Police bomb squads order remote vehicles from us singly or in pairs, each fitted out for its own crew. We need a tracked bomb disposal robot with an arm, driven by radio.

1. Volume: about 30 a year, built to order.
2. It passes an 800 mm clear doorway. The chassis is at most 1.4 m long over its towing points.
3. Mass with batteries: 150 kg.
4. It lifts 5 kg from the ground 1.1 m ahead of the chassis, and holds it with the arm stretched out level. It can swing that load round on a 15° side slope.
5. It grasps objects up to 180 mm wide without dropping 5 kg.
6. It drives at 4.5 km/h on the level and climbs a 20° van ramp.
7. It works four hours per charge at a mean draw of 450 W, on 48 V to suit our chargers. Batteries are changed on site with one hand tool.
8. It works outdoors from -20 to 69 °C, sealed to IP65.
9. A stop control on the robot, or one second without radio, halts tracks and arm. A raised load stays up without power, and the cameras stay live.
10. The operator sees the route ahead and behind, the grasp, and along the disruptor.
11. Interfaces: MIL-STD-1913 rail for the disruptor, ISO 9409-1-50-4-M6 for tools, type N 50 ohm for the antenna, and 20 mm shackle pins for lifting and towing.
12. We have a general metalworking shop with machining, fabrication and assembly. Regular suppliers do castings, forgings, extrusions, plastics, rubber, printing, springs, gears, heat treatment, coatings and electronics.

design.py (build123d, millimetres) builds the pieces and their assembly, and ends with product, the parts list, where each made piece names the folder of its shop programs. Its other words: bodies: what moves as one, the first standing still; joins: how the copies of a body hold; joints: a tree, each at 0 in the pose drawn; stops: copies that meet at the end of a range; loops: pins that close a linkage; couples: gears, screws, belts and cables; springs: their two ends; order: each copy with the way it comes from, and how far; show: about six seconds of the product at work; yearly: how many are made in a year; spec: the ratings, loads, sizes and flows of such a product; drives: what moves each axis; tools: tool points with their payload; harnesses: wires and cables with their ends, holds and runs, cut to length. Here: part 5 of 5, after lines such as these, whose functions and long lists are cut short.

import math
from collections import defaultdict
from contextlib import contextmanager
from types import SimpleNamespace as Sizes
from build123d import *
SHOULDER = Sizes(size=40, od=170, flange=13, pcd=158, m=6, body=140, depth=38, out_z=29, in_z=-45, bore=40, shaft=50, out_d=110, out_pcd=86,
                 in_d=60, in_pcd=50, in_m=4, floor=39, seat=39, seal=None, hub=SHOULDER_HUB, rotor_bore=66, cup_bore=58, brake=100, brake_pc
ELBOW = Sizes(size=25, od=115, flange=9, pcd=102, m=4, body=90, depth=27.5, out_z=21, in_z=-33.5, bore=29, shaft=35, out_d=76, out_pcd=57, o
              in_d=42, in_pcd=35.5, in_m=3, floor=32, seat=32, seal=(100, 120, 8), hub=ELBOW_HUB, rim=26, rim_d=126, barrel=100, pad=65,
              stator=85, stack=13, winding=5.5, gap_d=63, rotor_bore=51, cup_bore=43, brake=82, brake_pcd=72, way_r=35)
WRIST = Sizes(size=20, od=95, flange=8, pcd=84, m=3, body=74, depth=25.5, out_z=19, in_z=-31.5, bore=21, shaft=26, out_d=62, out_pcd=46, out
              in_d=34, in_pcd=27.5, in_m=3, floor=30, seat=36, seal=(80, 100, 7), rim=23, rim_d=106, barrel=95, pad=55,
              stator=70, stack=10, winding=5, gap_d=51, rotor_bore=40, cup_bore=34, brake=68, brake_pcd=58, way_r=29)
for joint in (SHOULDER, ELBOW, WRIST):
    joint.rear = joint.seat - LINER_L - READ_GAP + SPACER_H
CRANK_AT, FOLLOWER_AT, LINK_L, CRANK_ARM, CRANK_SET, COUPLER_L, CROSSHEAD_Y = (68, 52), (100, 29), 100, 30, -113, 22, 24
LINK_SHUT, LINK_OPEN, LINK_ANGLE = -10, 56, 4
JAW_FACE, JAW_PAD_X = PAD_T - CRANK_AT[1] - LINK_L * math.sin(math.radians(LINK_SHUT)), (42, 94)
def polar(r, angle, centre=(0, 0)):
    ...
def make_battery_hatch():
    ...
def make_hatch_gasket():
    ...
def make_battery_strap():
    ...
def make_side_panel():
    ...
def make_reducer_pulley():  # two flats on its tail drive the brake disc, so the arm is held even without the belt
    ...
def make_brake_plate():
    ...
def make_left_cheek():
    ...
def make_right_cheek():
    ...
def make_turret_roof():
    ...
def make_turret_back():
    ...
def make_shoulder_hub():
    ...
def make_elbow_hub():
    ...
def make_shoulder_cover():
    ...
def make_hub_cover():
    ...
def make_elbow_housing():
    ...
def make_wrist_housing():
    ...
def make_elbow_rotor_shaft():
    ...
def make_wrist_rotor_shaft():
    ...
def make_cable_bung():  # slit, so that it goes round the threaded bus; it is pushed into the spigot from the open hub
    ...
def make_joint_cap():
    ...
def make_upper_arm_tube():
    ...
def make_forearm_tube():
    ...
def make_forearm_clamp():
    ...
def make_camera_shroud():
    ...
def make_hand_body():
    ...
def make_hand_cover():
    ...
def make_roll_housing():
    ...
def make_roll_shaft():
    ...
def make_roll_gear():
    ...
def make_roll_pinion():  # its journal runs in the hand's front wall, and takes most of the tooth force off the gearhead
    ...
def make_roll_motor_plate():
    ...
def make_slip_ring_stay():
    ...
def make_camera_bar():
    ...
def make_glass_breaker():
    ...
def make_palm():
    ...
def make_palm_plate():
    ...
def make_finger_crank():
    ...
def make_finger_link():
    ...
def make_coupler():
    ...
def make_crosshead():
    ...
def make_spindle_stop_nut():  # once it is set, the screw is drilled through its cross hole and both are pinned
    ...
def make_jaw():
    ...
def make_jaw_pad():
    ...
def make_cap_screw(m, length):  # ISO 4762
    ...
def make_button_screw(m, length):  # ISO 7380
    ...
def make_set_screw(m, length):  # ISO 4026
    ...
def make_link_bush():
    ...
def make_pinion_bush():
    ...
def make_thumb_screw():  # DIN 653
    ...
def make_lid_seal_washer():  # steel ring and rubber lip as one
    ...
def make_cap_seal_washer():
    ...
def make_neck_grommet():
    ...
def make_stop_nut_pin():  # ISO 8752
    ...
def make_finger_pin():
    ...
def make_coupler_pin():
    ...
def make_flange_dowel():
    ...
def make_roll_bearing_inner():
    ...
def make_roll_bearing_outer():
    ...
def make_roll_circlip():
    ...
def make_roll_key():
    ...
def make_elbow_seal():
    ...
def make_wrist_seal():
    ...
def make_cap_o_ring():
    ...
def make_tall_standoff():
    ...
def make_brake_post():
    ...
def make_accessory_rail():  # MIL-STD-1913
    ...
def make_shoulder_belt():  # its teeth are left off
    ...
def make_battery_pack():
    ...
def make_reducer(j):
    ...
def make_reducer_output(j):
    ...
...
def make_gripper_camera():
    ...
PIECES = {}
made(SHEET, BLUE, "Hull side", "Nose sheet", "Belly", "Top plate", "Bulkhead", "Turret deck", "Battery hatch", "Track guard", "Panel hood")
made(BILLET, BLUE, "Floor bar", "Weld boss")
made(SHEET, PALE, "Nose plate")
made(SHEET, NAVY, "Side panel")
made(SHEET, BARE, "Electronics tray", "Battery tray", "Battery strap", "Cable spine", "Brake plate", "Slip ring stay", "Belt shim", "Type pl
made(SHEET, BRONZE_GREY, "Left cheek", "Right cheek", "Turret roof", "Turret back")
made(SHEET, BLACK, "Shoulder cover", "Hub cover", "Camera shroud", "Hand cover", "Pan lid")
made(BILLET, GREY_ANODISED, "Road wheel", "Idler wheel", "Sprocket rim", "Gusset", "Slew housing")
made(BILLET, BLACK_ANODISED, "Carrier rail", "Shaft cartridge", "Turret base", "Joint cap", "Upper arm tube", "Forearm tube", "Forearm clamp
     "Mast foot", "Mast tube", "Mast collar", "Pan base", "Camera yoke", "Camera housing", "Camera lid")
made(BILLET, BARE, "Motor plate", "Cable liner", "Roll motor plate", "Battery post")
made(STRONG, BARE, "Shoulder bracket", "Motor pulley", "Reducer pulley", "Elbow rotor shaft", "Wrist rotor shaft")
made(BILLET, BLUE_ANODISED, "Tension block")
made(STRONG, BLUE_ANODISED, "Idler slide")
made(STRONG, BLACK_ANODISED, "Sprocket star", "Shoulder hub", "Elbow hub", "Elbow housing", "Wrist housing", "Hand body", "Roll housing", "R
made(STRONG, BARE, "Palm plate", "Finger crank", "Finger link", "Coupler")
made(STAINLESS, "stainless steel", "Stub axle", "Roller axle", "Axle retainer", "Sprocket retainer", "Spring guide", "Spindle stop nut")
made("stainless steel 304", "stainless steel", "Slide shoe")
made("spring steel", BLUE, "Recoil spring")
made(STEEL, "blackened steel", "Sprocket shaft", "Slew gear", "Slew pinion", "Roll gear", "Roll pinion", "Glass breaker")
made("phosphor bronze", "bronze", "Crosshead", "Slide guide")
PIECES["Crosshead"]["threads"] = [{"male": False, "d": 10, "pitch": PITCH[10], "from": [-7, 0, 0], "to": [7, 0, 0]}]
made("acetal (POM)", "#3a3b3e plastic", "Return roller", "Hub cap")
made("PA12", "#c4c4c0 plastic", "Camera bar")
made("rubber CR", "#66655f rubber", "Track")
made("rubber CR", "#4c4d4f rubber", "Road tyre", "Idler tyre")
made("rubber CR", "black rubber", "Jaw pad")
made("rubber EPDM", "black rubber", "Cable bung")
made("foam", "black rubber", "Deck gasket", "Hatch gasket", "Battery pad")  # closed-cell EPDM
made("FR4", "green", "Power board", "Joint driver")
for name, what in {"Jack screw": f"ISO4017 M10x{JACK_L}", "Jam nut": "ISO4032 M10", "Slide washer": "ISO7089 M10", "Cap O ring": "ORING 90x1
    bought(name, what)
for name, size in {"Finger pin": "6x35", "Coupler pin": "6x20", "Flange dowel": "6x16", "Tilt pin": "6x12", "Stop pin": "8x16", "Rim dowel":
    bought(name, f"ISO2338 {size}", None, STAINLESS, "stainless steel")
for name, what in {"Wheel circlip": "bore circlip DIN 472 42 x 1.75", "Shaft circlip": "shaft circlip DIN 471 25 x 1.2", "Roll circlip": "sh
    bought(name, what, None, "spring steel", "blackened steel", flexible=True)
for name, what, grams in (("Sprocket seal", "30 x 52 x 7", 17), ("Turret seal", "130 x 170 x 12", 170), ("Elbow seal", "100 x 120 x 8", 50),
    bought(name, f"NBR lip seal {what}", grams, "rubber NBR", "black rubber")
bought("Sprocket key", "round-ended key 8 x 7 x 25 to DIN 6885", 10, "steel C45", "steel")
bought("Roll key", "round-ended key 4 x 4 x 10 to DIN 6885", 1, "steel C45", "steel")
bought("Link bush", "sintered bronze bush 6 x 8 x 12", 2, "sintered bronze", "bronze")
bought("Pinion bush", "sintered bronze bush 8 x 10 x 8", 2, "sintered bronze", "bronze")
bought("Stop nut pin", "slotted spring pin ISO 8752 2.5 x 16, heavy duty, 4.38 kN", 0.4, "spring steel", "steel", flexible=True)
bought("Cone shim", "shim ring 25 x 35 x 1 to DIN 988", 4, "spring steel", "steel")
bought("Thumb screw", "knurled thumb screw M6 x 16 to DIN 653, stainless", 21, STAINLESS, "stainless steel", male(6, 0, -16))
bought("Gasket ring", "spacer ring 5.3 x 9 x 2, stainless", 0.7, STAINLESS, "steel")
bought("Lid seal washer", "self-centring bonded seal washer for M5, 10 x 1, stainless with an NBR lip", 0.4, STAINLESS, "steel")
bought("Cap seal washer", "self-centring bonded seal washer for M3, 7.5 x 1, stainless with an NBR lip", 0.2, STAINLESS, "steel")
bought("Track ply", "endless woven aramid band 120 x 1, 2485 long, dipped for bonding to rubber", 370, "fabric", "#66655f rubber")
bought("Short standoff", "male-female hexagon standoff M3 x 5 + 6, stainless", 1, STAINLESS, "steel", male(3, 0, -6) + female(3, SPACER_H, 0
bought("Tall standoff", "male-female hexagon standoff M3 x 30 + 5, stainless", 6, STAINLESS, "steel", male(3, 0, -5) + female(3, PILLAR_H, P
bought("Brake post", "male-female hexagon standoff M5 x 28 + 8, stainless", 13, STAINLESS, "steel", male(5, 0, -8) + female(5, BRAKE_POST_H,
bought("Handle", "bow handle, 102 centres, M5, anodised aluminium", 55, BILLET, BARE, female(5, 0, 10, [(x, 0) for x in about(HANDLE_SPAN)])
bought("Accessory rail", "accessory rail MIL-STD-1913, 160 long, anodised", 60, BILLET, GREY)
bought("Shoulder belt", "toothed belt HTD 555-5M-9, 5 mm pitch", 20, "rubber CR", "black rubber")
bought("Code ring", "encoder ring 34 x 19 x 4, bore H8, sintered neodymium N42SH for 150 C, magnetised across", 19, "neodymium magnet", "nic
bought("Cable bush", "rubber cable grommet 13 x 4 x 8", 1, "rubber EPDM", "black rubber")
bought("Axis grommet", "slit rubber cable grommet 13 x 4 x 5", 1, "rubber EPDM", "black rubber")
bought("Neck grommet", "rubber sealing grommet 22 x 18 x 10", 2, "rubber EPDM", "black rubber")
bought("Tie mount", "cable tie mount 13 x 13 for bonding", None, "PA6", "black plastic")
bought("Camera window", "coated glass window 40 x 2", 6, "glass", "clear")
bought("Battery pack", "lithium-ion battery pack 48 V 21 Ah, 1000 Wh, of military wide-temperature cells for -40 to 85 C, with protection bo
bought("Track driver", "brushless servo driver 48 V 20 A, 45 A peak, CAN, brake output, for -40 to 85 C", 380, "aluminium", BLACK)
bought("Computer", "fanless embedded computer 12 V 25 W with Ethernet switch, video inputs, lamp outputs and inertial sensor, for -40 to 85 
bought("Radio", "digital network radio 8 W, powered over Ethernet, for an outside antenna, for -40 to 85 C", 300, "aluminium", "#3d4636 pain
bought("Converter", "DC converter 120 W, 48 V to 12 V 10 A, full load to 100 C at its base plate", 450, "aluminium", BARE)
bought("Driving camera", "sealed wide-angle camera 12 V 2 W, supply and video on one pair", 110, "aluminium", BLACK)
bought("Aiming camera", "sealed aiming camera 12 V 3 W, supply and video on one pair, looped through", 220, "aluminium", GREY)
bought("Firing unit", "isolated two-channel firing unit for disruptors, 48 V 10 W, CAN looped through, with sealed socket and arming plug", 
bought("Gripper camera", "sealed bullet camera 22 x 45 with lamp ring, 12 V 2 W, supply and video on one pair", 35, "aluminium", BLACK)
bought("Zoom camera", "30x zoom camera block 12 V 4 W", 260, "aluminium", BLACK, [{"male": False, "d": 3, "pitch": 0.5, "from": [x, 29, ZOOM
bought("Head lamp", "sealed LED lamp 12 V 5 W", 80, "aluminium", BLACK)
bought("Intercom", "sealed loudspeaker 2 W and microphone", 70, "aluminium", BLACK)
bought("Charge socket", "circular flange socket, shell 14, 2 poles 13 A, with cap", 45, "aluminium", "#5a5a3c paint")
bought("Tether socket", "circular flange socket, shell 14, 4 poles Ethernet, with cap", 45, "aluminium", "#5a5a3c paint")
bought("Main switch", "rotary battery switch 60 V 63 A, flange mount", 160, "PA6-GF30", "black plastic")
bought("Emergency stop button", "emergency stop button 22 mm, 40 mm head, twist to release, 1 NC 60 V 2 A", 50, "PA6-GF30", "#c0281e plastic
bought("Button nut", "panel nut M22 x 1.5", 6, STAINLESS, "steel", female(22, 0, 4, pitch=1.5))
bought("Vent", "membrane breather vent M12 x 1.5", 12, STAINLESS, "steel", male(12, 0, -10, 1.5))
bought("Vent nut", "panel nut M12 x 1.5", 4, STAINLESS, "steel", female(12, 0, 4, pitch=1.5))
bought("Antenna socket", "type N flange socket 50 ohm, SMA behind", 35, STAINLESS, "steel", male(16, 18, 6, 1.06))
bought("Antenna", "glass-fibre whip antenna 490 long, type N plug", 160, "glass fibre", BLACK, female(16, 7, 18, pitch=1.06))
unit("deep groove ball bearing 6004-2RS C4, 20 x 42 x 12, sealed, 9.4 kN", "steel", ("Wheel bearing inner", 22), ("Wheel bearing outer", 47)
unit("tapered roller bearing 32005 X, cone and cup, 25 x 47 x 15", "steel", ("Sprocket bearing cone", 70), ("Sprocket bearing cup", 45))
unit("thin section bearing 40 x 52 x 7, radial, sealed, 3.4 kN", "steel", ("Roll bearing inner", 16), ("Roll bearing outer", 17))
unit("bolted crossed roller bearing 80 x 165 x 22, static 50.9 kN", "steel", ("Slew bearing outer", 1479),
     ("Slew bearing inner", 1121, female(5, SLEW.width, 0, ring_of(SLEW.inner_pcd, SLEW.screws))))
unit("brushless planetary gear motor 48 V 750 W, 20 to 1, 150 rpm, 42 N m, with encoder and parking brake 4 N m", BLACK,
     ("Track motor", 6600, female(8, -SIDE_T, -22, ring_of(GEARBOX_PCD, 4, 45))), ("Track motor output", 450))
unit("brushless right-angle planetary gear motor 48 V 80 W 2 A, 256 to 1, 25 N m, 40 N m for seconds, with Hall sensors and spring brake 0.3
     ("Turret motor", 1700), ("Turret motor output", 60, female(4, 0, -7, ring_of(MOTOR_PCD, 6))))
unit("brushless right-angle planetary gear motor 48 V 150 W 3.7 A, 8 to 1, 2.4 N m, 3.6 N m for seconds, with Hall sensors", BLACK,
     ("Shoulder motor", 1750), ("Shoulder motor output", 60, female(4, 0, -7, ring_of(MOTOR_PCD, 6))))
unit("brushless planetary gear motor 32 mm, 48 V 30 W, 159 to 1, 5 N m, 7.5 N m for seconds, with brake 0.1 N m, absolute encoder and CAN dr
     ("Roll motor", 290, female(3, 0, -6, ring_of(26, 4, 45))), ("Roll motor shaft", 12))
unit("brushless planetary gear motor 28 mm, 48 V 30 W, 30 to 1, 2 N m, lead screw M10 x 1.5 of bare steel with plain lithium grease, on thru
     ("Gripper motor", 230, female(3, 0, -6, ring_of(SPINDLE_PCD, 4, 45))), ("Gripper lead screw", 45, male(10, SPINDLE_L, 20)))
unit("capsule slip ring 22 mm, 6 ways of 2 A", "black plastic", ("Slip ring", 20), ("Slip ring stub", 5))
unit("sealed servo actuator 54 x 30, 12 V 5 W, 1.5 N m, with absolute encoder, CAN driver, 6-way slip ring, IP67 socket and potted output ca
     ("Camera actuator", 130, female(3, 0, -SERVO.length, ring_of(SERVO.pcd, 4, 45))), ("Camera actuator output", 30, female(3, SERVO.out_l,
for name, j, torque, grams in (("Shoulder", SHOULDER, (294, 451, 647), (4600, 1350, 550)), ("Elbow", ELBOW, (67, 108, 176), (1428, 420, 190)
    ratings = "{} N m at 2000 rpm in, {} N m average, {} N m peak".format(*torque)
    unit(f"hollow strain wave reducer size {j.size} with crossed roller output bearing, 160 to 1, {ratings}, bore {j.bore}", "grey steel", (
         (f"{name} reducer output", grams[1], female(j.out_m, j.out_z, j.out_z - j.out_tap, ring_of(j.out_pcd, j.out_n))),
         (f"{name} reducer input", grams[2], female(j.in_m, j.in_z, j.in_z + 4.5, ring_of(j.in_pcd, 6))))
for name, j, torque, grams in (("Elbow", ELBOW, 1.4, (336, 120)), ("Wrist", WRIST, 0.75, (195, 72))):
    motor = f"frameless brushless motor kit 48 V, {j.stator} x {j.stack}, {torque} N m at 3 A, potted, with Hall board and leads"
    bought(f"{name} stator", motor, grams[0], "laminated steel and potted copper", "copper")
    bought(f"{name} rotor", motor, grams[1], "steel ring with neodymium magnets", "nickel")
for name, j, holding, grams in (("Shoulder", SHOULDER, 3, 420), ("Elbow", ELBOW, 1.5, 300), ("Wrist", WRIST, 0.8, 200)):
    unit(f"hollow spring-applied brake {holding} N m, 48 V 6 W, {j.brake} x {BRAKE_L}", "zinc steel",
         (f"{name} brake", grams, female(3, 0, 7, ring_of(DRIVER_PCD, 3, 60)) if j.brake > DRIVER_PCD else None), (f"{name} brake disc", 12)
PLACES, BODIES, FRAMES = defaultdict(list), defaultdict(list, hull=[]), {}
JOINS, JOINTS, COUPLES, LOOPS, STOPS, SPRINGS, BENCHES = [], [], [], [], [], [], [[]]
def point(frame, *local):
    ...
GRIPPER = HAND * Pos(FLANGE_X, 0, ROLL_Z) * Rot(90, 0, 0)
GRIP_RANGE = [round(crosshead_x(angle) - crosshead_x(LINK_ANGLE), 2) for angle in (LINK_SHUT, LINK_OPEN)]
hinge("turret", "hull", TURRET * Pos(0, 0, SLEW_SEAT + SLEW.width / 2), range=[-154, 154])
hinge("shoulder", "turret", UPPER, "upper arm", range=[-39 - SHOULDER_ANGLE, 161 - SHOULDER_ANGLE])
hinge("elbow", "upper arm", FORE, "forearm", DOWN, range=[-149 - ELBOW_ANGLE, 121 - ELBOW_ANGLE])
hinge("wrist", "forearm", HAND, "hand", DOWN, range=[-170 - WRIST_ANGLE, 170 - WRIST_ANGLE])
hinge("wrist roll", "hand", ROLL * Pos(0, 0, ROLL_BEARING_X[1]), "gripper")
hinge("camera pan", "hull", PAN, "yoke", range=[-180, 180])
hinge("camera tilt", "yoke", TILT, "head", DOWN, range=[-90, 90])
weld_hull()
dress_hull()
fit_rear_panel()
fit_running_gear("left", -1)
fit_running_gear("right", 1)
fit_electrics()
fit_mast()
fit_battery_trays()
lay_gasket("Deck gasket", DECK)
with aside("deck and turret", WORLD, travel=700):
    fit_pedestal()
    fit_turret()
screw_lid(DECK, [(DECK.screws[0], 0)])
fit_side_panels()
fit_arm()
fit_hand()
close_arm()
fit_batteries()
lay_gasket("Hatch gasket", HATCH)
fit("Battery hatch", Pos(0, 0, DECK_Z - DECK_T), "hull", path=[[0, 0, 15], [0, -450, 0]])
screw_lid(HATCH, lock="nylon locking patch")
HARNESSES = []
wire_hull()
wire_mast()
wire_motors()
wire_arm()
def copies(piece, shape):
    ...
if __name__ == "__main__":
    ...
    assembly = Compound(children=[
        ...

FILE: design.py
        FRAMES["Reducer pulley-1"] * make_reducer_pulley(),  # Reducer pulley-1
        FRAMES["Shoulder belt-1"] * make_shoulder_belt(),  # Shoulder belt-1
        *copies("Brake post", make_brake_post()),  # Brake post
        FRAMES["Brake plate-1"] * make_brake_plate(),  # Brake plate-1
        *copies("Button screw M5x10 with thread lock", make_button_screw(5, 10)),  # Button screw M5x10 with thread lock
        FRAMES["Shoulder brake-1"] * make_brake(SHOULDER),  # Shoulder brake-1
        FRAMES["Shoulder brake disc-1"] * make_brake_disc(SHOULDER),  # Shoulder brake disc-1
        *copies("Cap screw M3x20 with thread lock", make_cap_screw(3, 20)),  # Cap screw M3x20 with thread lock
        FRAMES["Right cheek-1"] * make_right_cheek(),  # Right cheek-1
        *copies("Lid seal washer", make_lid_seal_washer()),  # Lid seal washer
        *copies("Side panel", make_side_panel()),  # Side panel
        *copies("Button screw M4x10 with thread lock", make_button_screw(4, 10)),  # Button screw M4x10 with thread lock
        FRAMES["Shoulder hub-1"] * make_shoulder_hub(),  # Shoulder hub-1
        FRAMES["Upper arm tube-1"] * make_upper_arm_tube(),  # Upper arm tube-1
        *copies("Cap screw M6x20 class 12.9 with thread lock", make_cap_screw(6, 20)),  # Cap screw M6x20 class 12.9 with thread lock
        FRAMES["Elbow housing-1"] * make_elbow_housing(),  # Elbow housing-1
        FRAMES["Elbow stator-1"] * make_stator(ELBOW),  # Elbow stator-1
        FRAMES["Elbow reducer-1"] * make_reducer(ELBOW),  # Elbow reducer-1
        FRAMES["Elbow reducer output-1"] * make_reducer_output(ELBOW),  # Elbow reducer output-1
        FRAMES["Elbow reducer input-1"] * make_reducer_input(ELBOW),  # Elbow reducer input-1
        FRAMES["Elbow rotor shaft-1"] * make_elbow_rotor_shaft(),  # Elbow rotor shaft-1
        *copies("Cap screw M3x8 with thread lock", make_cap_screw(3, 8)),  # Cap screw M3x8 with thread lock
        FRAMES["Elbow rotor-1"] * make_rotor(ELBOW),  # Elbow rotor-1
        FRAMES["Elbow seal-1"] * make_elbow_seal(),  # Elbow seal-1
        FRAMES["Elbow brake-1"] * make_brake(ELBOW),  # Elbow brake-1
        FRAMES["Elbow brake disc-1"] * make_brake_disc(ELBOW),  # Elbow brake disc-1
        FRAMES["Elbow hub-1"] * make_elbow_hub(),  # Elbow hub-1
        FRAMES["Forearm tube-1"] * make_forearm_tube(),  # Forearm tube-1
        *copies("Tall standoff", make_tall_standoff()),  # Tall standoff
        *copies("Forearm clamp", make_forearm_clamp()),  # Forearm clamp
        *copies("Cap screw M4x20 with thread lock", make_cap_screw(4, 20)),  # Cap screw M4x20 with thread lock
        FRAMES["Wrist housing-1"] * make_wrist_housing(),  # Wrist housing-1
        FRAMES["Wrist stator-1"] * make_stator(WRIST),  # Wrist stator-1
        FRAMES["Wrist reducer-1"] * make_reducer(WRIST),  # Wrist reducer-1
        FRAMES["Wrist reducer output-1"] * make_reducer_output(WRIST),  # Wrist reducer output-1
        FRAMES["Wrist reducer input-1"] * make_reducer_input(WRIST),  # Wrist reducer input-1
        FRAMES["Wrist rotor shaft-1"] * make_wrist_rotor_shaft(),  # Wrist rotor shaft-1
        FRAMES["Wrist rotor-1"] * make_rotor(WRIST),  # Wrist rotor-1
        *copies("Cap screw M3x16 class 12.9 with thread lock", make_cap_screw(3, 16)),  # Cap screw M3x16 class 12.9 with thread lock
        FRAMES["Wrist seal-1"] * make_wrist_seal(),  # Wrist seal-1
        FRAMES["Wrist brake-1"] * make_brake(WRIST),  # Wrist brake-1
        FRAMES["Wrist brake disc-1"] * make_brake_disc(WRIST),  # Wrist brake disc-1
        FRAMES["Hand body-1"] * make_hand_body(),  # Hand body-1
        *copies("Cable bung", make_cable_bung()),  # Cable bung
        FRAMES["Neck grommet-1"] * make_neck_grommet(),  # Neck grommet-1
        FRAMES["Camera shroud-1"] * make_camera_shroud(),  # Camera shroud-1
        FRAMES["Aiming camera-1"] * make_aiming_camera(),  # Aiming camera-1
        FRAMES["Accessory rail-1"] * make_accessory_rail(),  # Accessory rail-1
        FRAMES["Slip ring stay-1"] * make_slip_ring_stay(),  # Slip ring stay-1
        *copies("Button screw M3x6 with thread lock", make_button_screw(3, 6)),  # Button screw M3x6 with thread lock
        FRAMES["Pinion bush-1"] * make_pinion_bush(),  # Pinion bush-1
        FRAMES["Roll motor plate-1"] * make_roll_motor_plate(),  # Roll motor plate-1
        FRAMES["Roll motor-1"] * make_roll_motor(),  # Roll motor-1
        FRAMES["Roll motor shaft-1"] * make_roll_motor_shaft(),  # Roll motor shaft-1
        FRAMES["Roll pinion-1"] * make_roll_pinion(),  # Roll pinion-1
        *copies("Set screw M4x5 with thread lock", make_set_screw(4, 5)),  # Set screw M4x5 with thread lock
        FRAMES["Roll housing-1"] * make_roll_housing(),  # Roll housing-1
        *copies("Roll bearing inner", make_roll_bearing_inner()),  # Roll bearing inner
        *copies("Roll bearing outer", make_roll_bearing_outer()),  # Roll bearing outer
        FRAMES["Roll shaft-1"] * make_roll_shaft(),  # Roll shaft-1
        FRAMES["Flange dowel-1"] * make_flange_dowel(),  # Flange dowel-1
        FRAMES["Roll key-1"] * make_roll_key(),  # Roll key-1
        FRAMES["Roll gear-1"] * make_roll_gear(),  # Roll gear-1
        FRAMES["Roll circlip-1"] * make_roll_circlip(),  # Roll circlip-1
        FRAMES["Slip ring-1"] * make_slip_ring(),  # Slip ring-1
        FRAMES["Slip ring stub-1"] * make_slip_ring_stub(),  # Slip ring stub-1
        FRAMES["Palm-1"] * make_palm(),  # Palm-1
        FRAMES["Gripper motor-1"] * make_gripper_motor(),  # Gripper motor-1
        FRAMES["Gripper lead screw-1"] * make_gripper_lead_screw(),  # Gripper lead screw-1
        FRAMES["Crosshead-1"] * make_crosshead(),  # Crosshead-1
        FRAMES["Spindle stop nut-1"] * make_spindle_stop_nut(),  # Spindle stop nut-1
        FRAMES["Stop nut pin-1"] * make_stop_nut_pin(),  # Stop nut pin-1
        *copies("Coupler", make_coupler()),  # Coupler
        *copies("Coupler pin", make_coupler_pin()),  # Coupler pin
        *copies("Finger crank", make_finger_crank()),  # Finger crank
        *copies("Link bush", make_link_bush()),  # Link bush
        *copies("Palm plate", make_palm_plate()),  # Palm plate
        *copies("Finger pin", make_finger_pin()),  # Finger pin
        *copies("Finger link", make_finger_link()),  # Finger link
        *copies("Jaw", make_jaw()),  # Jaw
        *copies("Jaw pad", make_jaw_pad()),  # Jaw pad
        *copies("Cap screw M6x12 with thread lock", make_cap_screw(6, 12)),  # Cap screw M6x12 with thread lock
        FRAMES["Set screw M6x16 with thread lock-1"] * make_set_screw(6, 16),  # Set screw M6x16 with thread lock-1
        FRAMES["Glass breaker-1"] * make_glass_breaker(),  # Glass breaker-1
        FRAMES["Camera bar-1"] * make_camera_bar(),  # Camera bar-1
        FRAMES["Gripper camera-1"] * make_gripper_camera(),  # Gripper camera-1
        FRAMES["Left cheek-1"] * make_left_cheek(),  # Left cheek-1
        FRAMES["Turret back-1"] * make_turret_back(),  # Turret back-1
        FRAMES["Turret roof-1"] * make_turret_roof(),  # Turret roof-1
        *copies("Cap O ring", make_cap_o_ring()),  # Cap O ring
        *copies("Joint cap", make_joint_cap()),  # Joint cap
        *copies("Cap seal washer", make_cap_seal_washer()),  # Cap seal washer
        FRAMES["Shoulder cover-1"] * make_shoulder_cover(),  # Shoulder cover-1
        FRAMES["Hub cover-1"] * make_hub_cover(),  # Hub cover-1
        FRAMES["Firing unit-1"] * make_firing_unit(),  # Firing unit-1
        FRAMES["Hand cover-1"] * make_hand_cover(),  # Hand cover-1
        *copies("Battery pack", make_battery_pack()),  # Battery pack
        *copies("Battery strap", make_battery_strap()),  # Battery strap
        *copies("Thumb screw", make_thumb_screw()),  # Thumb screw
        FRAMES["Hatch gasket-1"] * make_hatch_gasket(),  # Hatch gasket-1
        FRAMES["Battery hatch-1"] * make_battery_hatch(),  # Battery hatch-1
        *copies("Button screw M5x16 with nylon locking patch", make_button_screw(5, 16)),  # Button screw M5x16 with nylon locking patch
    ])

TOOL_POINT = point(GRIPPER, polar(LINK_L, LINK_ANGLE, CRANK_AT)[0] + JAW_PAD_X[0] + 10, 0, 0)

product = {
    "name": "Tracked bomb disposal robot",
    "yearly": 30,
    "pieces": PIECES,
    "bodies": BODIES,
    "joins": JOINS,
    "joints": JOINTS,
    "couples": COUPLES,
    "loops": LOOPS,
    "stops": STOPS,
    "springs": SPRINGS,
    # Level and stretched with 5 kg, the arm asks 232 N m of the shoulder, whose reducer is rated 294, and 99 N m of the elbow. Elbow and wrist turn their reducers at
    # under a fifth of 2000 rpm, so these are rated at their largest average torque. On the rated side slope of 15 degrees the turret needs 70 N m.
    # The jaws close at the grip's peak, which the self-locking screw keeps.
    "drives": [
        {"joint": "left track", "by": ["Track motor-1", "Track motor output-1"], "rated": 42, "peak": 100, "speed": 900, "brake": True},
        {"joint": "right track", "by": ["Track motor-2", "Track motor output-2"], "rated": 42, "peak": 100, "speed": 900, "brake": True},
        {"joint": "turret", "by": ["Turret motor-1", "Turret motor output-1"], "rated": 90, "peak": 140, "speed": 15, "brake": True},
        {"joint": "shoulder", "by": ["Shoulder motor-1", "Shoulder motor output-1"], "rated": 294, "peak": 600, "speed": 8, "brake": True},
        {"joint": "elbow", "by": ["Elbow stator-1", "Elbow rotor-1"], "rated": 108, "peak": 176, "speed": 10, "brake": True},
        {"joint": "wrist", "by": ["Wrist stator-1", "Wrist rotor-1"], "rated": 49, "peak": 92, "speed": 15, "brake": True},
        {"joint": "wrist roll", "by": ["Roll motor-1", "Roll motor shaft-1"], "rated": 12, "peak": 18, "speed": 45, "brake": True},
        {"joint": "grip", "by": ["Gripper motor-1", "Gripper lead screw-1"], "rated": 1700, "peak": 2000, "speed": 3.7},
        {"joint": "camera pan", "by": ["Camera actuator-1", "Camera actuator output-1"], "rated": 1.5, "peak": 3, "speed": 60},
        {"joint": "camera tilt", "by": ["Camera actuator-2", "Camera actuator output-2"], "rated": 1.5, "peak": 3, "speed": 30},
    ],
    "tools": [{"on": "Palm-1", "at": TOOL_POINT, "payload_kg": 5}],
    "harnesses": HARNESSES,
    "order": BENCHES[0],
    "show": [
        {"move": {"left track": 360, "right track": 360, "camera pan": 40, "grip": GRIP_RANGE[1]}, "seconds": 1.5},
        {"move": {"shoulder": -34, "elbow": 5, "wrist": -5, "camera pan": 0, "camera tilt": -25}, "seconds": 1.5},
        {"move": {"grip": 0}, "seconds": 0.7},
        {"move": {"shoulder": 20, "elbow": -15, "wrist": 25, "camera tilt": 0}, "seconds": 1.5},
        {"move": {"turret": 70, "wrist roll": 180, "camera pan": 50}, "seconds": 1.5},
    ],
    # The shut hull runs up to 15 K over the air, so packs and electronics are bought for 85 C.
    # Beside the gaskets and seals that are drawn, IP65 rests on sealant and on the own seals of shoulder reducer, roll bearings and camera actuators
    "spec": {"grams": 150000, "volts": 48, "watts": 450, "run_hours": 4, "ip": 65, "use": "vehicle, outdoor", "celsius": [-20, 69]},
}
